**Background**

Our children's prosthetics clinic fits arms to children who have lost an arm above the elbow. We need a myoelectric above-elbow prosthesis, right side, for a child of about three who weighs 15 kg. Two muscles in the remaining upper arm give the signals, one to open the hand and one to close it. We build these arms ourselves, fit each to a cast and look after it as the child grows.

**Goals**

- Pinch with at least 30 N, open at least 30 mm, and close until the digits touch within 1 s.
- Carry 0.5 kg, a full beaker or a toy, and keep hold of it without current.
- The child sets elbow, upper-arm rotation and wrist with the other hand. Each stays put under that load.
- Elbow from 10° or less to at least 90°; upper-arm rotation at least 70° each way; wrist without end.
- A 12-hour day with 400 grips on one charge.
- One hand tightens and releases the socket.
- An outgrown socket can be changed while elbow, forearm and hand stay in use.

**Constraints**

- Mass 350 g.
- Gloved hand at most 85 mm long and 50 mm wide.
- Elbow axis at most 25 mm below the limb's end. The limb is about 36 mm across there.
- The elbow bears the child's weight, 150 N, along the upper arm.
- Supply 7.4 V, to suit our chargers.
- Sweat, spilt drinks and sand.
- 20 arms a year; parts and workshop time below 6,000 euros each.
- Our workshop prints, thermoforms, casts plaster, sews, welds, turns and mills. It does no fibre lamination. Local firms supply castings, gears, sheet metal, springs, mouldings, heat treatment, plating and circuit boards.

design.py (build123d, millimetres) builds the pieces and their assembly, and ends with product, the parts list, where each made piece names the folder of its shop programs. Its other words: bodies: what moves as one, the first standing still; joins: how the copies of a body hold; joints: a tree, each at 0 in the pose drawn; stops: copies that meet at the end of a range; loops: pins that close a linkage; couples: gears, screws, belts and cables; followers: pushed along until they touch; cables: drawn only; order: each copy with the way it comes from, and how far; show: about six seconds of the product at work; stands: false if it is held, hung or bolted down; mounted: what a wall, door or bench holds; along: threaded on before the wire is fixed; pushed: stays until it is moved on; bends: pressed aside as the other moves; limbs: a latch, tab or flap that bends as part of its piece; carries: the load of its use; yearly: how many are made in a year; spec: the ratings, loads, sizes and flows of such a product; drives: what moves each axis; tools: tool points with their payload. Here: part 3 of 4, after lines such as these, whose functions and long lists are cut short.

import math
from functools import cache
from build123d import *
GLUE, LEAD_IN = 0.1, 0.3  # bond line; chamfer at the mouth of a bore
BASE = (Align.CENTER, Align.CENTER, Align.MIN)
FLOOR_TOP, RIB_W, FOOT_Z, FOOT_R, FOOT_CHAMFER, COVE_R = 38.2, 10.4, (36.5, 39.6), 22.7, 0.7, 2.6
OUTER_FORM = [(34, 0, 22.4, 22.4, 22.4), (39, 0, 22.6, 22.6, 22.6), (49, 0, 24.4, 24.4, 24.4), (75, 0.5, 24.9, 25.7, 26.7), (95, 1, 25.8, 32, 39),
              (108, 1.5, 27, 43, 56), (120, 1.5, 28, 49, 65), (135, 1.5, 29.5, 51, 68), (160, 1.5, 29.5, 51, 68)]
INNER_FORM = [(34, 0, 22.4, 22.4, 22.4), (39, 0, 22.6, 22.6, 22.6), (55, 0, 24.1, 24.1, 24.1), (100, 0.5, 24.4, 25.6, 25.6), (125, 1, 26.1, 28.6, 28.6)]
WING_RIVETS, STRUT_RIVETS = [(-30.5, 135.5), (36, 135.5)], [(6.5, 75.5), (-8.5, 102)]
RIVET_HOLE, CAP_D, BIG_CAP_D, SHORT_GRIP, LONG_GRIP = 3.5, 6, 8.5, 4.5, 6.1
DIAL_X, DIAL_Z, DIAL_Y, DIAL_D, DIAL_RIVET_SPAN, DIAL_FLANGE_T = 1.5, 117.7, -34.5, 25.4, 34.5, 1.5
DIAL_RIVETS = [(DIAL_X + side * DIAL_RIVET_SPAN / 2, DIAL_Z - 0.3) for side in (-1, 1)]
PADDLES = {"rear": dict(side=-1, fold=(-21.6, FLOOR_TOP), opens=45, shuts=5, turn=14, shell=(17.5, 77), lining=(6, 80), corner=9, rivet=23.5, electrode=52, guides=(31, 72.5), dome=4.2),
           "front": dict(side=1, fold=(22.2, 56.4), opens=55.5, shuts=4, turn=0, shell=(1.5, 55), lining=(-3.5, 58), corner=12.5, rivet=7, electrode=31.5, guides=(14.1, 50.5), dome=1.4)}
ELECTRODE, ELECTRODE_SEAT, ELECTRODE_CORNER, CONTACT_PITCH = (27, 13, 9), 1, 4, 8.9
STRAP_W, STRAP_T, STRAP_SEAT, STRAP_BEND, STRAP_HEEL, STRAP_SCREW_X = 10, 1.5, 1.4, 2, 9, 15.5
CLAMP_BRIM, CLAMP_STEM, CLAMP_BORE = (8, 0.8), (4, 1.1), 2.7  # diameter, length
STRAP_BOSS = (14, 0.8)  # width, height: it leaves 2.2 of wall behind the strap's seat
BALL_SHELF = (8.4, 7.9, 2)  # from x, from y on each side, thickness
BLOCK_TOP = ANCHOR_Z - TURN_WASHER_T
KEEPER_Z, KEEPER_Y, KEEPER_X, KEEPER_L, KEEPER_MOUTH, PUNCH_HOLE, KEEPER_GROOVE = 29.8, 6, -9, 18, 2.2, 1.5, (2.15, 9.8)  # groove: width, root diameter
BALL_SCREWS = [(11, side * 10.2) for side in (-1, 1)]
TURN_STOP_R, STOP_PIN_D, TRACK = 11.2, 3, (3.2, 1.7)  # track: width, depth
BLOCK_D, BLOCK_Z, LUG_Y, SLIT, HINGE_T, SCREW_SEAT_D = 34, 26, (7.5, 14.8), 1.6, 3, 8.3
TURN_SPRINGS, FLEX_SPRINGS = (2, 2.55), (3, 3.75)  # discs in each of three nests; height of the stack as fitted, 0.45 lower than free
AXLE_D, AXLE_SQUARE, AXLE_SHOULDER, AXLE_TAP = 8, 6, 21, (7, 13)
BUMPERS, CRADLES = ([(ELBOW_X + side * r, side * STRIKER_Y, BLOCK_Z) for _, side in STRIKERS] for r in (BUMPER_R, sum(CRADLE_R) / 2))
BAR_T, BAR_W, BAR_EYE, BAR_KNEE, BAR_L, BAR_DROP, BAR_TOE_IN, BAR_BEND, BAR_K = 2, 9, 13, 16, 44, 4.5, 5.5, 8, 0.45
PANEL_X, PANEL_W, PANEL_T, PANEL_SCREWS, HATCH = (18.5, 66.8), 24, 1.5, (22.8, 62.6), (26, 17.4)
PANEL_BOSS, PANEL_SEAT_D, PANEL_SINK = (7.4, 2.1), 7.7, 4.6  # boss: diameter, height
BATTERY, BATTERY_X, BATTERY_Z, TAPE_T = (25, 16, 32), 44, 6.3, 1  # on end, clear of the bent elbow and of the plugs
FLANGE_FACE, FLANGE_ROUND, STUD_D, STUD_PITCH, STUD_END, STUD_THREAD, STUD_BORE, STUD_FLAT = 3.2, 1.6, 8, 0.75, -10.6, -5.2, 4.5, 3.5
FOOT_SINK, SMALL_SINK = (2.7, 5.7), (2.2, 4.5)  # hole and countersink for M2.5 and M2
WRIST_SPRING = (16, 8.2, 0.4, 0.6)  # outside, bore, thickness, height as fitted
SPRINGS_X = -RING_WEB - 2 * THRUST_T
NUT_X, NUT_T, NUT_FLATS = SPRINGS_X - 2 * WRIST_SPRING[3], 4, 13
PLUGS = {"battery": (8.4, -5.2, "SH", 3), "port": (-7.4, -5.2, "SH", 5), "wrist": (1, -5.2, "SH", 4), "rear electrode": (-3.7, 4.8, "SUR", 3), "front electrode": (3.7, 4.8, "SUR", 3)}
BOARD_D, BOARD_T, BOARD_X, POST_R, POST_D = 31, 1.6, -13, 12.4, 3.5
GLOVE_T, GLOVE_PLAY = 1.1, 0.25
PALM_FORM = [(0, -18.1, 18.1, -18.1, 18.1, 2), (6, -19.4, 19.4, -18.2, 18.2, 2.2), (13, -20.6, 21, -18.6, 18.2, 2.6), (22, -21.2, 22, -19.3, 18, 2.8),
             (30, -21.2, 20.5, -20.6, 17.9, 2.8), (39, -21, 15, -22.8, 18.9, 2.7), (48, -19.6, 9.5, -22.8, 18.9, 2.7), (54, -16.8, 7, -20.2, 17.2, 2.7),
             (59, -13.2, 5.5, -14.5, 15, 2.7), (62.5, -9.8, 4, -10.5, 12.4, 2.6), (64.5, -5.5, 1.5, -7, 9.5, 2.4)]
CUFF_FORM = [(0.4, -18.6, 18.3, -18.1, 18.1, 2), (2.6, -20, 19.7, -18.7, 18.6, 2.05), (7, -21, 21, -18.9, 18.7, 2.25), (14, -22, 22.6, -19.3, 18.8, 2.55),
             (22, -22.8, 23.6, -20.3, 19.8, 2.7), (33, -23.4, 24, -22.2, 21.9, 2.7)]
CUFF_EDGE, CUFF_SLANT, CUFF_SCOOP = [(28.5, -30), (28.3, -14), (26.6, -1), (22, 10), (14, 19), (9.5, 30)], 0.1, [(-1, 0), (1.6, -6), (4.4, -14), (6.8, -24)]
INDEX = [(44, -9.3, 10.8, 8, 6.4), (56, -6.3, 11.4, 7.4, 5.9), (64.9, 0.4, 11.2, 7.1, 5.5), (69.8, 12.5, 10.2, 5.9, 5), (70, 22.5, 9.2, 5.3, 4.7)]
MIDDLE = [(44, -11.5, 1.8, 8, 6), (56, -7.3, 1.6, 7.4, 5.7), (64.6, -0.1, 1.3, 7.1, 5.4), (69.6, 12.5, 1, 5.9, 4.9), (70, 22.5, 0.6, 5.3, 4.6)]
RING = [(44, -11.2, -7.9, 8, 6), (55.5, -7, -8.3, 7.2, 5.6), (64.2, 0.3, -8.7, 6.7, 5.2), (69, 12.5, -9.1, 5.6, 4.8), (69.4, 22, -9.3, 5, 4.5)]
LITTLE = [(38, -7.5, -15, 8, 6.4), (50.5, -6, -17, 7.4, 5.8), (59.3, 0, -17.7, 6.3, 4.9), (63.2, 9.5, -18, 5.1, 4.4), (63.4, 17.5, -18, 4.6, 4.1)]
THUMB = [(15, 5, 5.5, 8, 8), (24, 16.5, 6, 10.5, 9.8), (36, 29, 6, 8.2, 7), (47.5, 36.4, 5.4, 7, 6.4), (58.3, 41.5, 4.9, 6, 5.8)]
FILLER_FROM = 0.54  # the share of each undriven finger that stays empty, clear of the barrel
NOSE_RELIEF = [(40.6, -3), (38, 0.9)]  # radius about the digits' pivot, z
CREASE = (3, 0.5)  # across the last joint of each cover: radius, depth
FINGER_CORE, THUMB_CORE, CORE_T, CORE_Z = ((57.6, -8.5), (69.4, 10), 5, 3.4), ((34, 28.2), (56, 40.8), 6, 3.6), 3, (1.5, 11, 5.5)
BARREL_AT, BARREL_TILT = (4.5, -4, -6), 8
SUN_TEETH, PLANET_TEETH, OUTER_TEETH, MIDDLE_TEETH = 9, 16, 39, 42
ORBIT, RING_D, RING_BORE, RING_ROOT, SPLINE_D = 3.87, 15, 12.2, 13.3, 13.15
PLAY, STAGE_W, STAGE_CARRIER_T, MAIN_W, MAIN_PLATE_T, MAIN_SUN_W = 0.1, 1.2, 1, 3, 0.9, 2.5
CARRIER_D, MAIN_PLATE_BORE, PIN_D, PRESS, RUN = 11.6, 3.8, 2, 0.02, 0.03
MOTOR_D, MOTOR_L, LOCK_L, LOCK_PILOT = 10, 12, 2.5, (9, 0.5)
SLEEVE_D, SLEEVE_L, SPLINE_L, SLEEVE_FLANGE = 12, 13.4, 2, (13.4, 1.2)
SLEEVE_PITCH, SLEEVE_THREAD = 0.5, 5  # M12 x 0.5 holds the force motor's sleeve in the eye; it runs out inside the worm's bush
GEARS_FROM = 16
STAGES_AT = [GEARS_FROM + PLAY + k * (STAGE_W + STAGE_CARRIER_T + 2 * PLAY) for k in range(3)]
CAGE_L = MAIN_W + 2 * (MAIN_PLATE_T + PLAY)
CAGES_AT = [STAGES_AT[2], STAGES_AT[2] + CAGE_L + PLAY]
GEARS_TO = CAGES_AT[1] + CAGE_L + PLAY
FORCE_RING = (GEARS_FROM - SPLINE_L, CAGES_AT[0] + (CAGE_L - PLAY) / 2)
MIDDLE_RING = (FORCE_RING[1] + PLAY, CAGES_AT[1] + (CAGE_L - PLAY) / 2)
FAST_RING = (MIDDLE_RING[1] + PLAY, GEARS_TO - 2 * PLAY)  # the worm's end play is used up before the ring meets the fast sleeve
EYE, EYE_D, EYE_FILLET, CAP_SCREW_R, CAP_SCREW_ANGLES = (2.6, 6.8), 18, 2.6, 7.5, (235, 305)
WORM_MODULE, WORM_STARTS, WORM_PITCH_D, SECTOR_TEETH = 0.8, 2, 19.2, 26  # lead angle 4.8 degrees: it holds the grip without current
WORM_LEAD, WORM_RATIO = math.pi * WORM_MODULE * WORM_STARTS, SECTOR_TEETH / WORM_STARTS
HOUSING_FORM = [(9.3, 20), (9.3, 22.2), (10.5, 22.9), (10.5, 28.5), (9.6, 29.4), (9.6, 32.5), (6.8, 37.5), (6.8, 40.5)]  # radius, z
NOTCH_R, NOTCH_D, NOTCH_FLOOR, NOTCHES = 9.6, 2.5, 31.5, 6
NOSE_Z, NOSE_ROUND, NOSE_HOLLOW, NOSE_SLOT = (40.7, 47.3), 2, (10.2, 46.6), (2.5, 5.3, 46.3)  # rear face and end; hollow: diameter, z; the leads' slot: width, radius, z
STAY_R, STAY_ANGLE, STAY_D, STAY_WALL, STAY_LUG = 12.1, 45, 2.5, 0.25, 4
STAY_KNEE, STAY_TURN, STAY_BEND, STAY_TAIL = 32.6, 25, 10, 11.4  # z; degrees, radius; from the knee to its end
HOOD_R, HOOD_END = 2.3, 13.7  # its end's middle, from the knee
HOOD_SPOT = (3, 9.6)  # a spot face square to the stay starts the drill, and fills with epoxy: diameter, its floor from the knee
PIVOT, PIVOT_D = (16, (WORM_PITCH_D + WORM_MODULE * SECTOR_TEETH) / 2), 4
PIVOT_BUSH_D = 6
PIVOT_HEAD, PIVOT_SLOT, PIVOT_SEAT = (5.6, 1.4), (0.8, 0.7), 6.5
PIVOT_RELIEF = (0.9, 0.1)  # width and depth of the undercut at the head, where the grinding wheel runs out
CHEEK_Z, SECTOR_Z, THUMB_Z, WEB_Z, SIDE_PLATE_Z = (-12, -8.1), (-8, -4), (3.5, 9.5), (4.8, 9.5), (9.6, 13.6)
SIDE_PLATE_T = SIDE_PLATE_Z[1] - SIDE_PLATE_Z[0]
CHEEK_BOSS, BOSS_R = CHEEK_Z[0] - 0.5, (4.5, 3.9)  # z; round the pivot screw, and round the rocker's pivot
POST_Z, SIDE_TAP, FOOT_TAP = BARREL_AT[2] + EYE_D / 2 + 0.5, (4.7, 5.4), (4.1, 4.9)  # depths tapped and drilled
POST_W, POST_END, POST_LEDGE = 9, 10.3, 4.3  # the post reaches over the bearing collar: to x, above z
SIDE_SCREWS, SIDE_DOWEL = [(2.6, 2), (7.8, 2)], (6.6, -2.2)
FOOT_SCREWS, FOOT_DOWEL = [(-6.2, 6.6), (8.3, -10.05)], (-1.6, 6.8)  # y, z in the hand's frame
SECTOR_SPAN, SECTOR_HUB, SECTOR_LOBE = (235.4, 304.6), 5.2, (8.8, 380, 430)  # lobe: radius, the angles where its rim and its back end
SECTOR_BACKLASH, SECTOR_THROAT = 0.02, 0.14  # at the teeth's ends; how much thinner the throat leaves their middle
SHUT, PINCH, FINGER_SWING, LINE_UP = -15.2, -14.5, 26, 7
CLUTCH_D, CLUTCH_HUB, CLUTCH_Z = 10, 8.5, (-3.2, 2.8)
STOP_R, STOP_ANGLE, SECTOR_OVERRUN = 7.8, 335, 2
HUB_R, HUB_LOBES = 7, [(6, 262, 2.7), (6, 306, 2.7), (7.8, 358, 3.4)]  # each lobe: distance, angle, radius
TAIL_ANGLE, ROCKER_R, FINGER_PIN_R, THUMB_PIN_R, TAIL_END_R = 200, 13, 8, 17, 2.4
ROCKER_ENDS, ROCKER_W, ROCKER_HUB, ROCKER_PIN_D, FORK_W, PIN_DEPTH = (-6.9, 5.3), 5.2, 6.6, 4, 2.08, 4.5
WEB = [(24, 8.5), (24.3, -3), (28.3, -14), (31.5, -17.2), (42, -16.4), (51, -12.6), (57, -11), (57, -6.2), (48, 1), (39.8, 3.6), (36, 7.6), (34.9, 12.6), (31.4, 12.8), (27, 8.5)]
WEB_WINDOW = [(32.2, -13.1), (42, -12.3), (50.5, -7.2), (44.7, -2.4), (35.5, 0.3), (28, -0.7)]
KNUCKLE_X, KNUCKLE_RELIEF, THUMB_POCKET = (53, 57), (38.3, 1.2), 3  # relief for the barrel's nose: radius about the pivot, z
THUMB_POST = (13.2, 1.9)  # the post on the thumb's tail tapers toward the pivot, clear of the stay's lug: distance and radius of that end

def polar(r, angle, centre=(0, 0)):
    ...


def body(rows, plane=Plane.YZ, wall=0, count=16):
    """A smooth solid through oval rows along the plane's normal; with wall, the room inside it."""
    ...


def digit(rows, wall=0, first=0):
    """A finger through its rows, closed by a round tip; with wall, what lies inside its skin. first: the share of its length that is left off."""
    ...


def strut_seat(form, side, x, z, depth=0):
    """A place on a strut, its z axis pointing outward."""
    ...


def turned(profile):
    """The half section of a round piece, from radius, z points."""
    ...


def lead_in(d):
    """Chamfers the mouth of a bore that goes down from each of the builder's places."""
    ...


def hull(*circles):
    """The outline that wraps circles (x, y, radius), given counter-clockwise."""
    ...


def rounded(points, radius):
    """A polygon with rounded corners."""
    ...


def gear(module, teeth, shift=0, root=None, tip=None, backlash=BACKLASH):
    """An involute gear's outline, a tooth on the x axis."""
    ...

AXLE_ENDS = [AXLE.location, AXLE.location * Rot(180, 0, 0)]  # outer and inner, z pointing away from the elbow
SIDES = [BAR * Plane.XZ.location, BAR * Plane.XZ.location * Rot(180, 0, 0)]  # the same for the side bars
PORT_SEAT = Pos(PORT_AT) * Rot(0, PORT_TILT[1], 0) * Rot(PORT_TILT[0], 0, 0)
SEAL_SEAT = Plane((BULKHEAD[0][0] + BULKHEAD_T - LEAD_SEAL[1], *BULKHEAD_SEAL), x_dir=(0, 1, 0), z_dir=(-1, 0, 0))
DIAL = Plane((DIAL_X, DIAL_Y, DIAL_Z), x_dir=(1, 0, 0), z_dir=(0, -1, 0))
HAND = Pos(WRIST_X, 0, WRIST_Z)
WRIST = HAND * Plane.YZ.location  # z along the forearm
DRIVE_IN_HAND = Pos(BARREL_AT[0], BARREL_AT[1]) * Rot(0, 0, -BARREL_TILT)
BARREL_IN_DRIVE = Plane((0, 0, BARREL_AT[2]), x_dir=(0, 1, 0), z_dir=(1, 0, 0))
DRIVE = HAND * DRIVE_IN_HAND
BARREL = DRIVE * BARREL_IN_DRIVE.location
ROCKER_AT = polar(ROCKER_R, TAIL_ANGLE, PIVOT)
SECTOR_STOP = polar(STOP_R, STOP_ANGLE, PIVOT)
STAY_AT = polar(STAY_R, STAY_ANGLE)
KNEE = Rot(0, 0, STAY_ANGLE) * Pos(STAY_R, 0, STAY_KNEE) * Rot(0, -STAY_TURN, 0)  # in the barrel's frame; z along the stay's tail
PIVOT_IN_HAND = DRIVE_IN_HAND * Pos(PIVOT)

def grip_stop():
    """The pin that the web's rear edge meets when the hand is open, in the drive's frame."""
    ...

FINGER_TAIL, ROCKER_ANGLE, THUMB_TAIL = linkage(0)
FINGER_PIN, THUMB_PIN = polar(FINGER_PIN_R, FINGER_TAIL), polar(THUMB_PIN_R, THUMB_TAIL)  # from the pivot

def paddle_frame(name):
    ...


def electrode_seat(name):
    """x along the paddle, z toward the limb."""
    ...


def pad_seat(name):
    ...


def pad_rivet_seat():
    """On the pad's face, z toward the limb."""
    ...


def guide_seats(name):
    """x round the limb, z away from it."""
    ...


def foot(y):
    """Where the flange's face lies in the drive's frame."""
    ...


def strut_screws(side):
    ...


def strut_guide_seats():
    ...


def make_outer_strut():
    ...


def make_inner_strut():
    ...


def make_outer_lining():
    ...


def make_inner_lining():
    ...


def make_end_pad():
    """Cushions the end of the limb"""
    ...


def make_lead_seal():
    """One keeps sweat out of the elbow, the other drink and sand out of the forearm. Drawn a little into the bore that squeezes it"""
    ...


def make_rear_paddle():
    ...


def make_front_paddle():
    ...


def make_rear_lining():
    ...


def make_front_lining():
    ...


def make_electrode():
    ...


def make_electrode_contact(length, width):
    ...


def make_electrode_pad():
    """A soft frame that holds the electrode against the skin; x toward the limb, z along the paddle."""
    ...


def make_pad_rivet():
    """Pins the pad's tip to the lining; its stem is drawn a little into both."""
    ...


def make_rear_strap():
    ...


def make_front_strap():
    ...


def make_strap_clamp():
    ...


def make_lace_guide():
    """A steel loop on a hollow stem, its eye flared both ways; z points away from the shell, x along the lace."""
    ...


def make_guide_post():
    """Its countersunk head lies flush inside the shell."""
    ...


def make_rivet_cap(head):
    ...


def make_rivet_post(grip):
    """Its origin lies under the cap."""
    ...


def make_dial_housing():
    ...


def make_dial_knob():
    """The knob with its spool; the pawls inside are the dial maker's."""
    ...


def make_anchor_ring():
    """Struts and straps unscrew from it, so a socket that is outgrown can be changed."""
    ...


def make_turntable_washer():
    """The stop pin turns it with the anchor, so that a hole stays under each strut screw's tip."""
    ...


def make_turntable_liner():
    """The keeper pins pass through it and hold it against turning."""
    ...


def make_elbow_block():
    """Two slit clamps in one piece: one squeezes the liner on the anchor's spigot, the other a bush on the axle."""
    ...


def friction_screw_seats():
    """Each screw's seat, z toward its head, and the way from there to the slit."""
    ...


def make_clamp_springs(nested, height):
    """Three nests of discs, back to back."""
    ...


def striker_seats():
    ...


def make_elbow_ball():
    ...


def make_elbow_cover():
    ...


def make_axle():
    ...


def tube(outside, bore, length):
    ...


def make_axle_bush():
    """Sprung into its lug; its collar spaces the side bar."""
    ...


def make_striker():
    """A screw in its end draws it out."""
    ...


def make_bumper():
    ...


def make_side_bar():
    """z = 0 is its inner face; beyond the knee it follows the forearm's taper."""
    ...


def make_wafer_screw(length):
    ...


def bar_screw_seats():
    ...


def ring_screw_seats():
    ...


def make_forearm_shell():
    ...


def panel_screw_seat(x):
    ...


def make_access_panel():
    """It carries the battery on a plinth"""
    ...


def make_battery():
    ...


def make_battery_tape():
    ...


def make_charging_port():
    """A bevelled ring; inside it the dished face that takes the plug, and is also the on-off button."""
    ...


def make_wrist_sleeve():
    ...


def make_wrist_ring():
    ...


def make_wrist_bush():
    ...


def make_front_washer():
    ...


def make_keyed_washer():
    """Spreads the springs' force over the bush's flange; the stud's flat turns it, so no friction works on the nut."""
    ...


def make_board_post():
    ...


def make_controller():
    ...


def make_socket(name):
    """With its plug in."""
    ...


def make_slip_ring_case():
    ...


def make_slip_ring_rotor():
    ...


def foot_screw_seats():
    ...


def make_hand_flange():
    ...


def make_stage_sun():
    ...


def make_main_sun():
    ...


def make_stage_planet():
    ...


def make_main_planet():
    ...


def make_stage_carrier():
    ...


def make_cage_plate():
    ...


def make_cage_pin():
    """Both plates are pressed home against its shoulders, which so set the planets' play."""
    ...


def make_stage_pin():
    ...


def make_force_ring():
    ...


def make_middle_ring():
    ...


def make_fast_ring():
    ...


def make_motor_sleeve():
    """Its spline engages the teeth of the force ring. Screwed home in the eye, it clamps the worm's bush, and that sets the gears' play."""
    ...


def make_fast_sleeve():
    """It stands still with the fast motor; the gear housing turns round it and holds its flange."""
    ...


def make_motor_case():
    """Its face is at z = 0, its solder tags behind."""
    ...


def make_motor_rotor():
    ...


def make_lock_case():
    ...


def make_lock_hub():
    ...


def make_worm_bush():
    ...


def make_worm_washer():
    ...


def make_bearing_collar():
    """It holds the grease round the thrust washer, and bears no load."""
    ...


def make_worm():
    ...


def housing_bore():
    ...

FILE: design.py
def make_gear_housing():
    with BuildPart() as housing:
        revolve(turned(HOUSING_FORM + housing_bore()[::-1]), Axis.Z)
        with BuildSketch(Plane.XY.offset(NOTCH_FLOOR)):  # for the spanner
            with PolarLocations(NOTCH_R, NOTCHES):
                Circle(NOTCH_D / 2)
        extrude(amount=8, mode=Mode.SUBTRACT)
    return housing.part


def nose_blank():
    """The nose cap's outside: a cylinder with a rounded edge, and the hood along the stay."""
    rear, end = NOSE_Z
    with BuildPart(mode=Mode.PRIVATE) as cap:
        with Locations((0, 0, rear)):
            Cylinder(HOUSING_FORM[-1][0], end - rear, align=BASE)
        fillet(cap.edges().group_by(Axis.Z)[-1], NOSE_ROUND)
        with BuildSketch(Plane(KNEE * Plane.XZ.location)):
            with Locations((0, HOOD_END / 2)):
                SlotCenterToCenter(HOOD_END, 2 * HOOD_R, rotation=90)
            split(bisect_by=Plane.YZ)
        revolve(axis=Axis(KNEE))
        split(bisect_by=Plane.XY.offset(rear))
    return cap.part


def make_nose_cap():
    """Bonded on the fast sleeve: it covers the motor's tags and leads."""
    rear, (width, reach, floor) = NOSE_Z[0], NOSE_SLOT
    with BuildPart() as cap:
        add(nose_blank())
        with Locations((0, 0, rear)):
            Cylinder(SLEEVE_D / 2, GEARS_TO + SLEEVE_L - rear, align=BASE, mode=Mode.SUBTRACT)
            Cylinder(NOSE_HOLLOW[0] / 2, NOSE_HOLLOW[1] - rear, align=BASE, mode=Mode.SUBTRACT)
        with Locations(KNEE):
            Cylinder(HOOD_SPOT[0] / 2, HOOD_SPOT[1], align=BASE, mode=Mode.SUBTRACT)
            Cylinder((STAY_D + GLUE) / 2, HOOD_END, align=BASE, mode=Mode.SUBTRACT)
        with Locations(KNEE * Pos(0, 0, HOOD_END)):  # the drill's point
            Cone((STAY_D + GLUE) / 2, 0, 0.3 * (STAY_D + GLUE), align=BASE, mode=Mode.SUBTRACT)
        with BuildSketch(Plane.XY.offset(rear)):
            SlotCenterPoint((0, 0), polar(reach, STAY_ANGLE), width)
            with Locations(Rot(0, 0, STAY_ANGLE)):
                Rectangle(4 * reach, width, align=(Align.MIN, Align.CENTER), mode=Mode.INTERSECT)
        extrude(amount=floor - rear, mode=Mode.SUBTRACT)
    return cap.part


def make_stay():
    start, knee, end = Vector(*STAY_AT, EYE[0]), KNEE.position, (KNEE * Pos(0, 0, STAY_TAIL)).position
    with BuildPart() as stay:
        with BuildLine():
            FilletPolyline(start, knee, end, radius=STAY_BEND)
        with BuildSketch(Plane(start)):
            Circle(STAY_D / 2)
            Circle(STAY_D / 2 - STAY_WALL, mode=Mode.SUBTRACT)
        sweep()
    return stay.part


CAP_SEAT = EYE[0] - 1.4


def make_end_cap():
    """Covers the force motor's tags."""
    with BuildPart() as cap:
        revolve(turned([(0, -0.3), (5, -0.3), (EYE_D / 2 - 0.3, CAP_SEAT), (EYE_D / 2 - 0.3, EYE[0]), (MOTOR_D / 2 + 0.2, EYE[0]),
                        (MOTOR_D / 2 + 0.2, 1.4), (4.2, 0.6), (0, 0.6)]), Axis.Z)
        with Locations(*(Pos(*polar(CAP_SCREW_R, angle), CAP_SEAT) * Rot(180, 0, 0) for angle in CAP_SCREW_ANGLES)):  # an ear for each screw
            Cylinder(2.05, EYE[0] - CAP_SEAT, align=(Align.CENTER, Align.CENTER, Align.MAX))
            Cylinder(1.65, 4, align=BASE, mode=Mode.SUBTRACT)
            Cylinder(0.9, 4, mode=Mode.SUBTRACT)
        with Locations(Rot(0, 0, 56) * Pos(4.4, 0, 0)):  # the lead's way in
            Box(6, 2.4, 3.2, mode=Mode.SUBTRACT)
    return cap.part

# ======== Chassis and digits
def make_chassis():
    """In the drive's frame."""
    half = POST_W / 2
    with BuildPart() as chassis:
        with BuildSketch(BARREL_IN_DRIVE.offset(EYE[0])) as eye:
            Circle(EYE_D / 2)
            Rectangle(POST_W, SIDE_PLATE_Z[0] - BARREL_AT[2], align=(Align.CENTER, Align.MIN))
            with Locations((0, CHEEK_Z[0] - BARREL_AT[2])):
                Rectangle(13, CHEEK_Z[1] - CHEEK_Z[0], align=Align.MIN)
            add(hull((0, 0, EYE_D / 2 - 3), (*STAY_AT, STAY_LUG / 2), (0, STAY_AT[1], STAY_LUG / 2)))
            corners = [v for v in eye.vertices() if abs(math.hypot(v.X, v.Y) - EYE_D / 2) < 0.01 and v.X > 1 - EYE_D / 2]
            fillet([*corners, eye.vertices().sort_by_distance((half, STAY_AT[1] + STAY_LUG / 2))[0]], EYE_FILLET)
        extrude(amount=EYE[1] - EYE[0])
        with BuildSketch(Plane.XY.offset(POST_Z)):  # the post under the side plate
            Polygon((foot(-half), -half), (EYE[0], -half), (EYE[0], half), (foot(half), half), align=None)
        extrude(amount=SIDE_PLATE_Z[0] - POST_Z)
        with Locations((EYE[1], 0, POST_LEDGE)):
            Box(POST_END - EYE[1], POST_W, SIDE_PLATE_Z[0] - POST_LEDGE, align=(Align.MIN, Align.CENTER, Align.MIN))
        with BuildSketch(Plane.XY.offset(CHEEK_Z[0])):
            add(hull((*ROCKER_AT, BOSS_R[1]), (7.2, 13.2, 3.1), (*SECTOR_STOP, 3), (*PIVOT, 5)))
            Polygon((foot(9.4), 9.4), (EYE[1], 9.4), (EYE[1], 13), (ROCKER_AT[0] - 1, 19), (foot(14.8), 14.8), align=None)
        extrude(amount=CHEEK_Z[1] - CHEEK_Z[0])
        for place, radius in zip((PIVOT, ROCKER_AT), BOSS_R):
            with Locations((*place, CHEEK_BOSS)):
                Cylinder(radius, CHEEK_Z[0] - CHEEK_BOSS, align=BASE)
        with Locations(BARREL_IN_DRIVE):
            Cylinder(SLEEVE_D / 2, 30, mode=Mode.SUBTRACT)
            with Locations((*STAY_AT, EYE[1])):
                Hole((STAY_D + GLUE) / 2, EYE[1] - EYE[0])
            with Locations(*((*polar(CAP_SCREW_R, angle), EYE[0]) for angle in CAP_SCREW_ANGLES)):
                Cylinder(0.8, 2 * (EYE[1] - EYE[0]), mode=Mode.SUBTRACT)
        with Locations(Pos(*PIVOT, CHEEK_BOSS) * Rot(180, 0, 0)):
            CounterBoreHole(PIVOT_D / 2, PIVOT_SEAT / 2, PIVOT_HEAD[1], 5)
        with Locations((*ROCKER_AT, CHEEK_Z[1])):
            Hole((ROCKER_PIN_D - PRESS) / 2, 5)
        with Locations((*SECTOR_STOP, CHEEK_Z[1])):
            Hole((STOP_PIN_D - PRESS) / 2, 4)
        with Locations((*SIDE_DOWEL, SIDE_PLATE_Z[0])):
            Hole((PIN_D - PRESS) / 2, 3.5)
        with Locations(foot_seat(*FOOT_DOWEL)):
            Hole((PIN_D + RUN) / 2, 2)
        with Locations(*((x, y, SIDE_PLATE_Z[0]) for x, y in SIDE_SCREWS)):
            Hole(1, SIDE_TAP[0])
            Hole(0.8, SIDE_TAP[1])
        with Locations(*(foot_seat(*screw) for screw in FOOT_SCREWS)):
            Hole(1.25, FOOT_TAP[0])
            Hole(1.025, FOOT_TAP[1])
    return chassis.part


def foot_seat(y, z):
    """A place on the flange's face, in the drive's frame."""
    return DRIVE_IN_HAND.inverse() * Plane((FLANGE_FACE, y, z), z_dir=(-1, 0, 0)).location


def make_side_plate():
    """Carries the far end of the pivot screw, and the pin that ends the opening"""
    with BuildPart() as plate:
        with BuildSketch():
            add(hull((*SIDE_SCREWS[0], 3), (*SIDE_DOWEL, 2.3), (*grip_stop(), 3.2), (*PIVOT, 4)))
            with Locations(SIDE_DOWEL):
                Circle((PIN_D + RUN) / 2, mode=Mode.SUBTRACT)
            with Locations(PIVOT):
                Circle(1.5, mode=Mode.SUBTRACT)
            with Locations(grip_stop()):
                Circle((STOP_PIN_D - PRESS) / 2, mode=Mode.SUBTRACT)
        extrude(amount=SIDE_PLATE_T)
        with Locations(*((x, y, SIDE_PLATE_T) for x, y in SIDE_SCREWS)):
            CounterSinkHole(SMALL_SINK[0] / 2, SMALL_SINK[1] / 2, SIDE_PLATE_T, 90)
    return plate.part


def pivot_profile():
    """From the tip to the head; z = 0 under the head."""
    shank, shoulder = PIVOT_D / 2 - RUN / 2, CHEEK_BOSS + PIVOT_HEAD[1] - SIDE_PLATE_Z[0]
    tip = shoulder - SIDE_PLATE_T
    return [(1.15, tip), (1.5, tip + 0.35), (1.5, shoulder - 0.9), (1.15, shoulder - 0.9), (1.15, shoulder), (shank - 0.2, shoulder), (shank, shoulder + 0.2), (shank, 0),
            (PIVOT_HEAD[0] / 2, 0), (PIVOT_HEAD[0] / 2, PIVOT_HEAD[1] - 0.3), (PIVOT_HEAD[0] / 2 - 0.3, PIVOT_HEAD[1])]


def make_pivot_screw():
    """A shoulder screw of class 12.9 with a ground shank, which bears the tilt of the thumb's offset post."""
    with BuildPart() as screw:
        revolve(turned([(0, pivot_profile()[0][1]), *pivot_profile(), (0, PIVOT_HEAD[1])]), Axis.Z)
        with BuildSketch(Plane.XZ):
            with Locations(((PIVOT_D - RUN) / 2 - PIVOT_RELIEF[1], 0)):
                Rectangle(1, PIVOT_RELIEF[0], align=(Align.MIN, Align.MAX))
        revolve(axis=Axis.Z, mode=Mode.SUBTRACT)
        with Locations((0, 0, PIVOT_HEAD[1])):
            Box(8, PIVOT_SLOT[0], 2 * PIVOT_SLOT[1], mode=Mode.SUBTRACT)
    return screw.part


PIVOT_BUSH = (PIVOT_BUSH_D - RUN, PIVOT_D, THUMB_Z[1] - THUMB_Z[0])


def make_pivot_bush():
    """Bonded flush with the thumb's faces."""
    return tube(*PIVOT_BUSH)


SECTOR_W, SECTOR_L = SECTOR_Z[1] - SECTOR_Z[0], THUMB_Z[0] - PLAY - SECTOR_Z[0]
SECTOR_HELIX = math.degrees(math.atan(WORM_LEAD / math.pi / WORM_PITCH_D))


def sector_outline():
    """A tooth lies on the x axis, which points at the worm as the hand is drawn."""
    first, last, rim, back, opened = (angle - 270 for angle in (*SECTOR_SPAN, *SECTOR_LOBE[1:], STOP_ANGLE + FINGER_SWING))
    with BuildSketch(mode=Mode.PRIVATE) as outline:
        Circle(SECTOR_LOBE[0])
        Polygon((0, 0), polar(SECTOR_HUB, first - 15), polar(9, first), polar(20, 0), polar(20, last), polar(20, rim), align=None, mode=Mode.INTERSECT)
        Polygon((0, 0), polar(SECTOR_HUB, first - 15), polar(9, first), polar(13, first), polar(16, 0), polar(13, last), align=None)
        Polygon((0, 0), polar(SECTOR_LOBE[0], rim), polar(SECTOR_HUB, back), align=None)
        Circle(SECTOR_HUB)
        SlotArc(CenterArc((0, 0), STOP_R, opened, PINCH - SECTOR_OVERRUN - FINGER_SWING, mode=Mode.PRIVATE), STOP_PIN_D + 0.06, mode=Mode.SUBTRACT)
    return outline.sketch


def sector_hub():
    """From its end to the teeth. The fingers are centred at both sides of the clutch ring."""
    hub, land, top, step = (CLUTCH_HUB - RUN) / 2, (CLUTCH_D - RUN) / 2, SECTOR_L, CLUTCH_Z[0] - PLAY - SECTOR_Z[0]
    return [(hub - LEAD_IN, top), (hub, top - LEAD_IN), (hub, step), (land, step), (land, SECTOR_W)]


def make_worm_sector():
    """A bronze wheel whose hollow flanks touch the hardened worm along a line, at 550 MPa."""
    # The shop's hob cuts no throat: the teeth are cut at the lead angle, and the 0.07 hollow is lapped in with the wheel's own worm
    twist = math.degrees(SECTOR_W * math.tan(math.radians(SECTOR_HELIX)) / (WORM_MODULE * SECTOR_TEETH / 2))
    with BuildPart() as sector:
        loft([Pos(0, 0, (1 + end) * SECTOR_W / 2) * Rot(0, 0, end * twist / 2) * gear(WORM_MODULE, SECTOR_TEETH, backlash=SECTOR_BACKLASH + SECTOR_THROAT * (end == 0))
              for end in (-1, 0, 1)])
        extrude(sector_outline(), SECTOR_W, mode=Mode.INTERSECT)
        revolve(turned([(0, SECTOR_W), (0, SECTOR_L), *sector_hub()]), Axis.Z)
        Cylinder(PIVOT_D / 2, 3 * SECTOR_L, mode=Mode.SUBTRACT)
    return sector.part


def make_clutch_ring():
    """An open ring of spring strip, sprung into the fingers' bore; its waves are drawn 0.1 into the hub that they press on."""
    width, rim = CLUTCH_Z[1] - CLUTCH_Z[0], CLUTCH_D / 2 + PRESS
    with BuildPart() as ring:
        with BuildSketch():
            Circle(rim)
            Circle(rim - 0.2, mode=Mode.SUBTRACT)
            Rectangle(CLUTCH_D, 0.6, align=(Align.MIN, Align.CENTER), mode=Mode.SUBTRACT)
        extrude(amount=width)
        with BuildSketch(Plane.XY.offset(0.6)):
            with PolarLocations(0, 12, 15):
                Polygon((rim - 0.2, -0.7), (rim - 0.2, 0.7), (CLUTCH_HUB / 2 - 0.1, 0.15), (CLUTCH_HUB / 2 - 0.1, -0.15), align=None)
        extrude(amount=width - 1.2)
    return ring.part


ROCKER_T = SECTOR_W - 0.1


def make_rocker():
    """One fork takes the finger group's pin, the other the thumb's, so that they turn against each other"""
    with BuildPart() as rocker:
        with BuildSketch() as section:
            with Locations((sum(ROCKER_ENDS) / 2, 0)):
                RectangleRounded(ROCKER_ENDS[1] - ROCKER_ENDS[0], ROCKER_W, 1)
            Circle(ROCKER_HUB / 2)
            fillet(section.vertices().filter_by_position(Axis.X, -3, 3).filter_by(lambda corner: abs(corner.Y) > 1), 2)
            Circle((ROCKER_PIN_D + RUN) / 2, mode=Mode.SUBTRACT)
            with Locations((FINGER_PIN_R - ROCKER_R - 1.8, 0), (THUMB_PIN_R - ROCKER_R + 1.9, 0)):
                SlotCenterToCenter(4, FORK_W, mode=Mode.SUBTRACT)
        extrude(amount=ROCKER_T)
    return rocker.part


def core_outline(core, play=0):
    root, tip, root_depth, tip_depth = core
    return hull((*root, root_depth / 2 + play), (*tip, tip_depth / 2 + play))


def make_finger_group():
    """In the hand's frame."""
    hub = PIVOT_IN_HAND * hull((0, 0, HUB_R), (*FINGER_PIN, TAIL_END_R), *((*polar(distance, angle), radius) for distance, angle, radius in HUB_LOBES))
    with BuildSketch(mode=Mode.PRIVATE) as web:
        add(rounded(WEB, 1.2))
        add(rounded(WEB_WINDOW, 2.6), mode=Mode.SUBTRACT)
        with Locations(PIVOT_IN_HAND):
            Circle(6.4, mode=Mode.SUBTRACT)
    with BuildPart() as fingers:
        extrude(Pos(0, 0, WEB_Z[0]) * web.sketch, WEB_Z[1] - WEB_Z[0])
        extrude(Pos(0, 0, THUMB_Z[0] - PLAY) * (web.sketch & hub), WEB_Z[0] - THUMB_Z[0] + PLAY)
        with BuildSketch(Plane.XY.offset(CORE_Z[0] - CORE_T / 2)):  # the knuckle joins the index and middle fingers
            add([web.sketch, core_outline(FINGER_CORE)])
            with Locations((KNUCKLE_X[0], 0)):
                Rectangle(KNUCKLE_X[1] - KNUCKLE_X[0], 40, align=(Align.MIN, Align.CENTER), mode=Mode.INTERSECT)
        extrude(amount=CORE_Z[1] - CORE_Z[0] + CORE_T)
        with Locations(PIVOT_IN_HAND * Pos(0, 0, KNUCKLE_RELIEF[1])):
            Cylinder(KNUCKLE_RELIEF[0], 3, align=(Align.CENTER, Align.CENTER, Align.MAX), mode=Mode.SUBTRACT)
        extrude(Pos(0, 0, SECTOR_Z[1]) * hub, THUMB_Z[0] - PLAY - SECTOR_Z[1])
        with BuildSketch(*(Plane.XY.offset(z) for z in CORE_Z[:2])):
            add(core_outline(FINGER_CORE))
        extrude(amount=CORE_T / 2, both=True)
        with Locations(PIVOT_IN_HAND * Pos(0, 0, SECTOR_Z[1]) * Rot(180, 0, 0)):
            CounterBoreHole(CLUTCH_HUB / 2, CLUTCH_D / 2, CLUTCH_Z[1] - SECTOR_Z[1], THUMB_Z[0] - SECTOR_Z[1])
            lead_in(CLUTCH_D)
        with Locations(PIVOT_IN_HAND * Pos(*FINGER_PIN, SECTOR_Z[1])):
            Cylinder((PIN_D - PRESS) / 2, PIN_DEPTH, align=BASE, mode=Mode.SUBTRACT)
    return fingers.part


def make_thumb():
    """In the hand's frame."""
    pivot, root = tuple(PIVOT_IN_HAND.position)[:2], THUMB_CORE[0]
    along = lambda f: tuple(a + (b - a) * f for a, b in zip(pivot, root))
    with BuildPart() as thumb:
        with BuildSketch(Plane.XY.offset(THUMB_Z[0])):
            add(hull((*pivot, 6), (*along(0.92), 3.8)))
        extrude(amount=THUMB_Z[1] - THUMB_Z[0])
        extrude(PIVOT_IN_HAND * Pos(0, 0, THUMB_Z[0]) * hull((0, 0, 4.5), (*THUMB_PIN, TAIL_END_R)), THUMB_Z[1] - THUMB_Z[0])
        post = hull((*polar(THUMB_POST[0], THUMB_TAIL), THUMB_POST[1]), (*THUMB_PIN, TAIL_END_R))  # it takes the pin down to the rocker
        extrude(PIVOT_IN_HAND * Pos(0, 0, SECTOR_Z[1]) * post, THUMB_Z[0] - SECTOR_Z[1])
        with Locations(PIVOT_IN_HAND * Pos(*THUMB_PIN, SECTOR_Z[1])):
            Cylinder((PIN_D - PRESS) / 2, PIN_DEPTH, align=BASE, mode=Mode.SUBTRACT)
        extrude(Pos(0, 0, CORE_Z[2]) * core_outline(THUMB_CORE), CORE_T / 2, both=True)
        extrude(Pos(0, 0, THUMB_Z[0]) * hull((*along(0.46), 2.9), (*along(0.8), 2.3)), THUMB_POCKET, mode=Mode.SUBTRACT)  # lightening pocket
        with Locations((*pivot, THUMB_Z[1])):
            Hole(PIVOT_BUSH_D / 2)
    return thumb.part


def make_digit_cover(rows, first, core, z):
    with BuildPart() as cover:
        add(digit(rows, GLOVE_T + GLOVE_PLAY, first))
        root, tip, root_depth, tip_depth = core
        behind = tuple(a + (a - b) * 0.2 for a, b in zip(root, tip))
        extrude(Pos(0, 0, z) * core_outline((behind, tip, root_depth + 0.2 * (root_depth - tip_depth), tip_depth), GLUE), CORE_T / 2 + GLUE, both=True, mode=Mode.SUBTRACT)
        before, (*joint, thick, _), after = rows[-3:]
        palm = Vector(before[1] - after[1], after[0] - before[0]).normalized() * (1 if core == FINGER_CORE else -1)
        with Locations(Vector(joint) + palm * (thick - GLOVE_T - GLOVE_PLAY + CREASE[0] - CREASE[1])):
            Cylinder(CREASE[0], 16, mode=Mode.SUBTRACT)
        if core == FINGER_CORE:  # the corner that would sweep the barrel's nose
            (low, foot_z), (high, top_z) = NOSE_RELIEF
            with Locations(PIVOT_IN_HAND * Pos(0, 0, foot_z)):
                Cone(low, high, top_z - foot_z, align=BASE, mode=Mode.SUBTRACT)
    return cover.part


def make_index_cover():
    return make_digit_cover(INDEX, 0.43, FINGER_CORE, CORE_Z[1])


def make_middle_cover():
    return make_digit_cover(MIDDLE, 0.43, FINGER_CORE, CORE_Z[0])


def make_thumb_cover():
    return make_digit_cover(THUMB, 0.6, THUMB_CORE, CORE_Z[2])


def make_filler(rows):
    """Fills one of the glove's two undriven fingers"""
    with BuildPart() as filler:
        add(digit(rows, GLOVE_T - 0.02, FILLER_FROM))
    return filler.part


def make_ring_filler():
    return make_filler(RING)


def make_little_filler():
    return make_filler(LITTLE)


# ======== Glove
def hand_form(wall=0):
    """The gloved hand as one solid; with wall, the room inside the glove."""
    rows = [*PALM_FORM[:-1], (PALM_FORM[-1][0] - wall, *PALM_FORM[-1][1:])] if wall else PALM_FORM[1:]
    form = body(rows, wall=wall, count=22)
    for finger in (MIDDLE, INDEX, RING, LITTLE, THUMB):
        form += digit(finger, wall)
    return form


def beyond(curve, far, slant=0):
    """All that lies between a curve of x, y points and x = far, across the whole hand."""
    edge = Edge.make_spline([Vector(x + 30 * slant, y, -30) for x, y in curve])
    rest = Wire.make_polygon([edge @ 1, (far, curve[-1][1], -30), (far, curve[0][1], -30), edge @ 0], close=False)
    return Solid.extrude(Face(Wire([edge, *rest.edges()])), (-60 * slant, 0, 60))


def cuff_form():
    """The cuff, folded back over the wrist."""
    return body(CUFF_FORM, count=12) - beyond(CUFF_EDGE, 45, CUFF_SLANT)


@cache
def make_glove():
    with BuildPart() as glove:
        add(hand_form())
        add(cuff_form())
        add(hand_form(GLOVE_T), mode=Mode.SUBTRACT)
        add(beyond(CUFF_SCOOP, -5), mode=Mode.SUBTRACT)  # the fold rides up on the back of the wrist and bares the flange
    return glove.part


# ======== Standard parts
def make_screw(d, length, head, height, key, kind="cap"):
    """kind: cap, dome (button and pan heads) or countersunk, whose length takes in its head."""
    shank = [(0, -length), (0.38 * d, -length), (d / 2, 0.12 * d - length)]
    top = {"cap": [(d / 2, 0), (head / 2, 0), (head / 2, 0.9 * height), (0.46 * head, height), (0, height)],
           "dome": [(d / 2, 0), (head / 2, 0), (head / 2, 0.3 * height), (0.4 * head, 0.72 * height), (0.25 * head, height), (0, height)],
           "countersunk": [(d / 2, (d - head) / 2), (head / 2, 0), (0, 0)]}[kind]
    with BuildPart() as screw:
        revolve(turned(shank + top), Axis.Z)
        with BuildSketch(Plane.XY.offset(top[-1][1])):
            RegularPolygon(key / 2, 6, major_radius=False)
        extrude(amount=-0.55 * height, mode=Mode.SUBTRACT)
    return screw.part


def make_dowel(d, length):
    with BuildPart() as dowel:
        Cylinder(d / 2, length, align=BASE)
        chamfer(dowel.edges().filter_by(GeomType.CIRCLE), d / 10)
    return dowel.part


def make_insert():
    with BuildPart() as insert:
        revolve(turned([(1, 0), (1, -3), (1.5, -3), (1.5, 0)]), Axis.Z)
    return insert.part


def make_disc_spring():
    """As fitted, 0.3 lower than free. Two stand rim to rim: their 140 N hold the wrist with 0.5 N m, and follow 0.6 of wear."""
    outside, bore, thickness, height = WRIST_SPRING
    with BuildPart() as spring:
        revolve(turned([(bore / 2, 0), (outside / 2, height - thickness), (outside / 2, height), (bore / 2, thickness)]), Axis.Z)
    return spring.part


def make_wrist_nut():
    with BuildPart() as nut:
        with BuildSketch():
            RegularPolygon(NUT_FLATS / 2, 6, major_radius=False)
            Circle(STUD_D / 2, mode=Mode.SUBTRACT)
        extrude(amount=NUT_T)
    return nut.part


# ======== Places of the copies
FLIP, HALF_TOOTH = Rot(180, 0, 0), Rot(0, 0, 180 / SUN_TEETH)
REAR, FRONT = paddle_frame("rear"), paddle_frame("front")
ELECTRODE_SEATS = [paddle_frame(name) * electrode_seat(name) for name in PADDLES]
PAD_SEATS = [paddle_frame(name) * pad_seat(name) for name in PADDLES]
GUIDE_SEATS = [paddle_frame(name) * seat for name in PADDLES for seat in guide_seats(name)] + strut_guide_seats()
SHORT_RIVETS = [strut_seat(OUTER_FORM, -1, x, z, -GLUE) for x, z in WING_RIVETS]
INNER_RIVETS = [strut_seat(INNER_FORM, 1, x, z) for x, z in STRUT_RIVETS]
PADDLE_RIVETS = [paddle_frame(name) * Plane((-STRAP_BOSS[1], 0, PADDLES[name]["rivet"]), z_dir=(-1, 0, 0)).location for name in PADDLES]
BIG_RIVETS = [strut_seat(OUTER_FORM, -1, x, z, -DIAL_FLANGE_T - GLUE) for x, z in DIAL_RIVETS]
SLEEVE_SEATS = [BARREL * Pos(0, 0, GEARS_FROM), BARREL * Pos(0, 0, GEARS_TO) * FLIP]  # force, fast
MOTOR_SEATS = [seat * Pos(0, 0, -LOCK_L) for seat in SLEEVE_SEATS]
BOARD = WRIST * Pos(0, 0, BOARD_X) * FLIP
SOCKET_SEATS = {name: BOARD * Pos(x, y, BOARD_T) * Rot(0, 0, 180 * (y > 0)) for name, (x, y, *_) in PLUGS.items()}
ROCKER = DRIVE * Pos(*ROCKER_AT, SECTOR_Z[0]) * Rot(0, 0, ROCKER_ANGLE)


def in_barrel(z, x=0, y=0):
    return BARREL * Pos(x, y, z)


def planets_at(z):
    """Each planet turns a tooth to the ring."""
    return [in_barrel(z) * Rot(0, 0, 120 * k) * Pos(ORBIT, 0) for k in range(3)]


if __name__ == "__main__":
    electrode, pad, guide, end_contact, middle_contact = make_electrode(), make_electrode_pad(), make_lace_guide(), make_electrode_contact(4, 5), make_electrode_contact(5, 7)
    cap, big_cap, short_post, long_post = make_rivet_cap(CAP_D), make_rivet_cap(BIG_CAP_D), make_rivet_post(SHORT_GRIP), make_rivet_post(LONG_GRIP)
    strap_screw, friction_screw, axle_screw = make_screw(2.5, 6, 4.7, 1.4, 1.5, "dome"), make_screw(4, 16, 7.6, 2.2, 2.5, "dome"), make_wafer_screw(6)
    strut_screw, ball_screw, guide_post = make_screw(3, 6, 6.72, 1.86, 2, "countersunk"), make_screw(2, 8, 4, 1.6, 1.3, "dome"), make_guide_post()
    panel_screw, foot_screw = make_screw(2, 6, 4.48, 1.24, 1.3, "countersunk"), make_screw(2.5, 6, 5.6, 1.55, 1.5, "countersunk")
    ring_screw, side_screw = make_screw(2, 5, 4.48, 1.24, 1.3, "countersunk"), make_screw(2, 8, 4.48, 1.24, 1.3, "countersunk")
    board_screw, cap_screw = make_screw(2, 14, 4, 1.6, 1.3, "dome"), make_screw(1.6, 5, 3.2, 1.3, 1, "dome")
    bar_screw, strap_clamp, lead_seal, pad_rivet = make_wafer_screw(5), make_strap_clamp(), make_lead_seal(), make_pad_rivet()
    pin_8, keeper_pin, stop_pin, striker = make_dowel(PIN_D, 8), make_dowel(PIN_D, KEEPER_L), make_dowel(STOP_PIN_D, 6), make_striker()
    bumper, axle_bush, side_bar, insert, post, electrode_socket = make_bumper(), make_axle_bush(), make_side_bar(), make_insert(), make_board_post(), make_socket("rear electrode")
    disc_spring, motor_case, motor_rotor, lock_case, lock_hub = make_disc_spring(), make_motor_case(), make_motor_rotor(), make_lock_case(), make_lock_hub()
    stage_sun, main_sun, stage_planet, main_planet = make_stage_sun(), make_main_sun(), make_stage_planet(), make_main_planet()
    stage_carrier, cage_plate, stage_pin, cage_pin = make_stage_carrier(), make_cage_plate(), make_stage_pin(), make_cage_pin()
    assembly = Compound(children=[
        Location() * make_outer_strut(),  # Outer strut-1
        Location() * make_inner_strut(),  # Inner strut-1
        *[Pos(place) * Pos(0, 0, -0.04) * strut_screw for side in (-1, 1) for place in strut_screws(side)],  # Strut screw
        Location() * make_outer_lining(),  # Outer lining-1
        Location() * make_inner_lining(),  # Inner lining-1
        Pos(0, 0, FOOT_Z[1]) * make_end_pad(),  # End pad-1
        *[seat * lead_seal for seat in (Pos(0, 0, FLOOR_TOP - LEAD_IN), SEAL_SEAT.location)],  # Lead seal
        Location() * make_dial_housing(),  # Dial housing-1
        DIAL.location * make_dial_knob(),  # Dial knob-1
        REAR * make_rear_paddle(),  # Rear paddle-1
        FRONT * make_front_paddle(),  # Front paddle-1
        REAR * make_rear_lining(),  # Rear lining-1
        FRONT * make_front_lining(),  # Front lining-1
        Location() * make_rear_strap(),  # Rear strap-1
        Location() * make_front_strap(),  # Front strap-1
        *[Pos(x, 0, FLOOR_TOP) * strap_clamp for x in (-STRAP_SCREW_X, STRAP_SCREW_X)],  # Strap clamp
        *[Pos(x, 0, FLOOR_TOP + CLAMP_STEM[1] + CLAMP_BRIM[1]) * strap_screw for x in (-STRAP_SCREW_X, STRAP_SCREW_X)],  # Strap screw
        *[seat * electrode for seat in ELECTRODE_SEATS],  # Electrode
        *[seat * Pos(x, 0, ELECTRODE[2]) * end_contact for seat in ELECTRODE_SEATS for x in (-CONTACT_PITCH, CONTACT_PITCH)],  # Signal contact
        *[seat * Pos(0, 0, ELECTRODE[2]) * middle_contact for seat in ELECTRODE_SEATS],  # Reference contact
        *[seat * pad for seat in PAD_SEATS],  # Electrode pad
        *[seat * pad_rivet_seat() * pad_rivet for seat in PAD_SEATS],  # Pad rivet
        *[seat * guide for seat in GUIDE_SEATS],  # Lace guide
        *[seat * guide_post for seat in GUIDE_SEATS],  # Guide post
        *[seat * cap for seat in SHORT_RIVETS + INNER_RIVETS + PADDLE_RIVETS],  # Rivet cap
        *[seat * big_cap for seat in BIG_RIVETS],  # Dial rivet cap
        *[seat * short_post for seat in SHORT_RIVETS + INNER_RIVETS],  # Short rivet post
        *[seat * long_post for seat in PADDLE_RIVETS + BIG_RIVETS],  # Long rivet post
        Location() * make_anchor_ring(),  # Anchor ring-1
        Pos(0, 0, BLOCK_TOP) * make_turntable_washer(),  # Turntable washer-1
        Location() * make_turntable_liner(),  # Turntable liner-1
        Location() * make_elbow_block(),  # Elbow block-1
        Location() * make_elbow_ball(),  # Elbow ball-1
        Location() * make_elbow_cover(),  # Elbow cover-1
        *[Pos(x, y, BLOCK_Z - BALL_SHELF[2]) * FLIP * ball_screw for x, y in BALL_SCREWS],  # Ball screw
        friction_screw_seats()[0][0] * make_clamp_springs(*TURN_SPRINGS),  # Clamp springs-1
        friction_screw_seats()[1][0] * make_clamp_springs(*FLEX_SPRINGS),  # Elbow springs-1
        *[seat * Pos(0, 0, height) * friction_screw for (seat, _), (_, height) in zip(friction_screw_seats(), (TURN_SPRINGS, FLEX_SPRINGS))],  # Friction screw
        *[Pos(KEEPER_X, y, KEEPER_Z) * Rot(0, 90, 0) * keeper_pin for y in (-KEEPER_Y, KEEPER_Y)],  # Keeper pin

        Pos(TURN_STOP_R, 0, BLOCK_TOP - TRACK[1] + 0.2) * stop_pin,  # Turntable stop pin-1
        *[Pos(place) * bumper for place in BUMPERS],  # Bumper
        SIDES[0] * make_axle(),  # Axle-1
        *[seat * striker for seat in striker_seats()],  # Striker
        *[end * axle_bush for end in AXLE_ENDS],  # Axle bush
        *[side * Pos(0, 0, AXLE_SHOULDER) * side_bar for side in SIDES],  # Side bar
        *[side * Pos(0, 0, AXLE_SHOULDER + BAR_T) * axle_screw for side in SIDES],  # Axle screw
        Location() * make_forearm_shell(),  # Forearm shell-1
        *[seat * bar_screw for seat in bar_screw_seats()],  # Bar screw
        PORT_SEAT * make_charging_port(),  # Charging port-1
        Location() * make_access_panel(),  # Access panel-1
        *[panel_screw_seat(x) * panel_screw for x in PANEL_SCREWS],  # Panel screw
        *[panel_screw_seat(x) * Pos(0, 0, -PANEL_BOSS[1] - 0.05) * insert for x in PANEL_SCREWS],  # Panel insert
        Pos(BATTERY_X, 0, BATTERY_Z - TAPE_T) * make_battery_tape(),  # Battery tape-1
        Pos(BATTERY_X, 0, BATTERY_Z) * make_battery(),  # Battery-1
        WRIST * make_wrist_sleeve(),  # Wrist sleeve-1
        WRIST * make_wrist_ring(),  # Wrist ring-1
        *[WRIST * seat * ring_screw for seat in ring_screw_seats()],  # Ring screw
        WRIST * make_wrist_bush(),  # Wrist bush-1
        WRIST * make_front_washer(),  # Front friction washer-1
        WRIST * Pos(0, 0, SPRINGS_X) * make_keyed_washer(),  # Keyed washer-1
        *[WRIST * seat * disc_spring for seat in (Pos(0, 0, SPRINGS_X) * FLIP, Pos(0, 0, NUT_X))],  # Disc spring
        WRIST * Pos(0, 0, NUT_X - NUT_T) * make_wrist_nut(),  # Wrist nut-1
        WRIST * Pos(0, 0, STUD_END) * make_slip_ring_case(),  # Slip ring case-1
        WRIST * Pos(0, 0, STUD_END) * make_slip_ring_rotor(),  # Slip ring rotor-1
        *[WRIST * Pos(x, 0, BOARD_X) * post for x in (POST_R, -POST_R)],  # Board post
        BOARD * make_controller(),  # Controller-1
        SOCKET_SEATS["battery"] * make_socket("battery"),  # Three-way plug-1
        SOCKET_SEATS["wrist"] * make_socket("wrist"),  # Four-way plug-1
        SOCKET_SEATS["port"] * make_socket("port"),  # Five-way plug-1
        *[SOCKET_SEATS[f"{name} electrode"] * electrode_socket for name in PADDLES],  # Electrode plug
        *[WRIST * Pos(x, 0, BOARD_X - BOARD_T) * FLIP * board_screw for x in (POST_R, -POST_R)],  # Board screw
        WRIST * make_hand_flange(),  # Hand flange-1
        *[WRIST * seat * foot_screw for seat in foot_screw_seats()],  # Foot screw
        WRIST * Pos(*FOOT_DOWEL, FLANGE_FACE - 2.3) * make_dowel(PIN_D, 4),  # Foot dowel-1
        DRIVE * make_chassis(),  # Chassis-1
        DRIVE * Pos(0, 0, SIDE_PLATE_Z[0]) * make_side_plate(),  # Side plate-1
        *[DRIVE * Pos(x, y, SIDE_PLATE_Z[1]) * side_screw for x, y in SIDE_SCREWS],  # Side screw
        DRIVE * Pos(*SIDE_DOWEL, SIDE_PLATE_Z[0] - 3.3) * make_dowel(PIN_D, 6),  # Side dowel-1
        DRIVE * Pos(*grip_stop(), SIDE_PLATE_Z[1] - 8) * make_dowel(STOP_PIN_D, 8),  # Grip stop pin-1
        DRIVE * Pos(*PIVOT, CHEEK_BOSS + PIVOT_HEAD[1]) * FLIP * make_pivot_screw(),  # Pivot screw-1
        DRIVE * Pos(*PIVOT, THUMB_Z[0]) * make_pivot_bush(),  # Pivot bush-1
        BARREL * make_end_cap(),  # End cap-1
        *[in_barrel(CAP_SEAT, *polar(CAP_SCREW_R, angle)) * FLIP * cap_screw for angle in CAP_SCREW_ANGLES],  # Cap screw
        SLEEVE_SEATS[0] * make_motor_sleeve(),  # Motor sleeve-1
        SLEEVE_SEATS[1] * make_fast_sleeve(),  # Fast sleeve-1
        BARREL * make_nose_cap(),  # Nose cap-1
        BARREL * make_stay(),  # Stay-1
        *[seat * motor_case for seat in MOTOR_SEATS],  # Motor case
        *[seat * motor_rotor for seat in MOTOR_SEATS],  # Motor rotor
        *[seat * lock_case for seat in MOTOR_SEATS],  # Lock case
        *[seat * lock_hub for seat in MOTOR_SEATS],  # Lock hub
        in_barrel(FORCE_RING[0]) * make_force_ring(),  # Force ring-1
        in_barrel(MIDDLE_RING[0]) * make_middle_ring(),  # Middle ring-1
        in_barrel(FAST_RING[0]) * make_fast_ring(),  # Fast ring-1
        in_barrel(STAGES_AT[0]) * HALF_TOOTH * stage_sun,  # Stage sun-1
        in_barrel(STAGES_AT[1] - PLAY) * HALF_TOOTH * stage_sun,  # Stage sun-2
        in_barrel(STAGES_AT[2] - PLAY) * HALF_TOOTH * main_sun,  # Main sun-1
        in_barrel(GEARS_TO - PLAY) * FLIP * HALF_TOOTH * main_sun,  # Main sun-2
        *[seat * stage_planet for z in STAGES_AT[:2] for seat in planets_at(z)],  # Stage planet
        *[seat * stage_pin for z in STAGES_AT[:2] for seat in planets_at(z)],  # Stage pin
        *[in_barrel(z + STAGE_W + PLAY) * stage_carrier for z in STAGES_AT[:2]],  # Stage carrier
        *[in_barrel(z + end) * cage_plate for z in CAGES_AT for end in (0, CAGE_L - MAIN_PLATE_T)],  # Cage plate
        *[seat * cage_pin for z in CAGES_AT for seat in planets_at(z + CAGE_L / 2)],  # Cage pin
        *[seat * main_planet for z in CAGES_AT for seat in planets_at(z + MAIN_PLATE_T + PLAY)],  # Main planet
        BARREL * make_worm_bush(),  # Worm bush-1
        in_barrel(EYE[1]) * make_worm_washer(),  # Worm washer-1
        BARREL * make_bearing_collar(),  # Bearing collar-1
        BARREL * make_worm(),  # Worm-1
        BARREL * make_gear_housing(),  # Gear housing-1
        DRIVE * Pos(*PIVOT, SECTOR_Z[0]) * Rot(0, 0, 270) * make_worm_sector(),  # Worm sector-1
        DRIVE * Pos(*PIVOT, CLUTCH_Z[0]) * make_clutch_ring(),  # Clutch ring-1
        DRIVE * Pos(*SECTOR_STOP, CHEEK_Z[0]) * stop_pin,  # Sector stop pin-1
        ROCKER * make_rocker(),  # Rocker-1
        DRIVE * Pos(*ROCKER_AT, CHEEK_BOSS) * make_dowel(ROCKER_PIN_D, 8),  # Rocker pivot-1
        *[DRIVE * Pos(PIVOT) * Pos(*pin, SECTOR_Z[1] + PIN_DEPTH - 8) * pin_8 for pin in (FINGER_PIN, THUMB_PIN)],  # Rocker pin
        HAND * make_finger_group(),  # Finger group-1
        HAND * make_thumb(),  # Thumb-1
        HAND * make_index_cover(),  # Index cover-1
        HAND * make_middle_cover(),  # Middle cover-1
        HAND * make_thumb_cover(),  # Thumb cover-1
        HAND * make_ring_filler(),  # Ring filler-1
        HAND * make_little_filler(),  # Little filler-1
        HAND * make_glove(),  # Glove-1
    ])


# ======== The product
def copies(name, *numbers):
    return [f"{name}-{n}" for n in numbers]


def pairs(*names):
    return [copy for name in names for copy in copies(name, 1, 2)]


def three(name, k):
    return copies(name, 3 * k + 1, 3 * k + 2, 3 * k + 3)


def joined(how, name, *others):
    return [[other, name, how] for other in others]


def spot(place, x=0, y=0, z=0):
    return [round(v, 3) for v in (place * Pos(x, y, z)).position]


def way(place, x=0, y=0, z=1):
    return [round(v, 5) for v in ((place * Pos(x, y, z)).position - (place * Pos(0, 0, 0)).position).normalized()]


def made(name, material, finish, **more):
    return {name: {"folder": name.lower().replace(" ", "_"), "material": material, "finish": finish, **more}}


GREEN, SKIN, GOLD = "#93b23c paint", "#f0a983 plastic", "#d9a62e anodised"
STEEL, CASE_STEEL, BRONZE, LIGHT_ALLOY = "alloy steel 42CrMo4", "case-hardening steel 16MnCr5", "phosphor bronze", "aluminium 7075-T6"
DIAL_NAME, ELECTRODE_NAME = "lace closure dial, 25 mm, with ratchet and pull release", "active myoelectrode 27 x 13, 4.8 to 7.4 V, gain 2000 to 100000 by its dial, rectified output 0 to 4.5 V"
MOTOR_NAME, LOCK_NAME = "coreless DC motor 10 x 12, 7.4 V, 18.5 ohms, 4.8 mN m/A, 14000 rpm", "two-way backstop lock 10 x 2.5, pilot 9"
SLIP_RING_NAME = "capsule slip ring 5.5 x 9.6, four ways of 1 A, gold on gold"
SPRING_STEEL, HARD_PIN = {"material": "stainless spring steel 301", "finish": "stainless steel"}, {"material": "bearing steel 100Cr6", "finish": "steel"}
pieces = {
    **made("Outer strut", LIGHT_ALLOY, GREEN), **made("Inner strut", LIGHT_ALLOY, GREEN), **made("Rear paddle", "resin", GREEN), **made("Front paddle", "resin", GREEN),
    **made("Outer lining", "rubber CR", "#2b2629 rubber"), **made("Inner lining", "rubber CR", "#2b2629 rubber"), **made("End pad", "foam", "#2b2629 rubber"),
    **made("Rear lining", "foam", "#2b2629 rubber"), **made("Front lining", "foam", "#2b2629 rubber"),
    **made("Rear strap", "fabric", "#2b2629 fabric"), **made("Front strap", "fabric", "#2b2629 fabric"),
    **made("Electrode pad", "silicone", "#8b8a92 rubber"),
    **made("Anchor ring", LIGHT_ALLOY, "#4a4644 anodised"), **made("Elbow block", LIGHT_ALLOY, "#4a4644 anodised"), **made("Strap clamp", LIGHT_ALLOY, "black anodised"),
    **made("Turntable liner", "phenolic laminate", "#3a2a20 plastic"), **made("Turntable washer", "acetal (POM)", "black plastic"),
    **made("Elbow ball", "resin", "#2b2426 plastic"), **made("Elbow cover", "resin", "#b9bc8c paint"),
    **made("Axle", STEEL, "nickel"), **made("Axle bush", "phenolic laminate", "#3a2a20 plastic"),
    **made("Side bar", "stainless spring steel 301", "stainless steel"), **made("Forearm shell", "resin", GREEN), **made("Access panel", "resin", "#2b2426 plastic"),
    **made("Battery tape", "foam", "grey foam"), **made("Wrist ring", "aluminium 6061-T6", GOLD), **made("Wrist sleeve", "aluminium 6061-T6", GOLD),
    **made("Front friction washer", "acetal (POM)", "black plastic"), **made("Keyed washer", "stainless steel 304", "stainless steel"),
    **made("Wrist bush", "acetal (POM)", "white plastic"), **made("Board post", "acetal (POM)", "white plastic"), **made("Controller", "FR4", "green"),
    **made("Hand flange", LIGHT_ALLOY, GOLD, threads=[{"male": True, "d": STUD_D, "pitch": STUD_PITCH, "from": [0, 0, STUD_END], "to": [0, 0, STUD_THREAD]}]),
    **made("Chassis", LIGHT_ALLOY, GOLD, threads=[{"male": False, "d": SLEEVE_D, "pitch": SLEEVE_PITCH, "from": [EYE[0], 0, BARREL_AT[2]], "to": [EYE[1], 0, BARREL_AT[2]]}]),
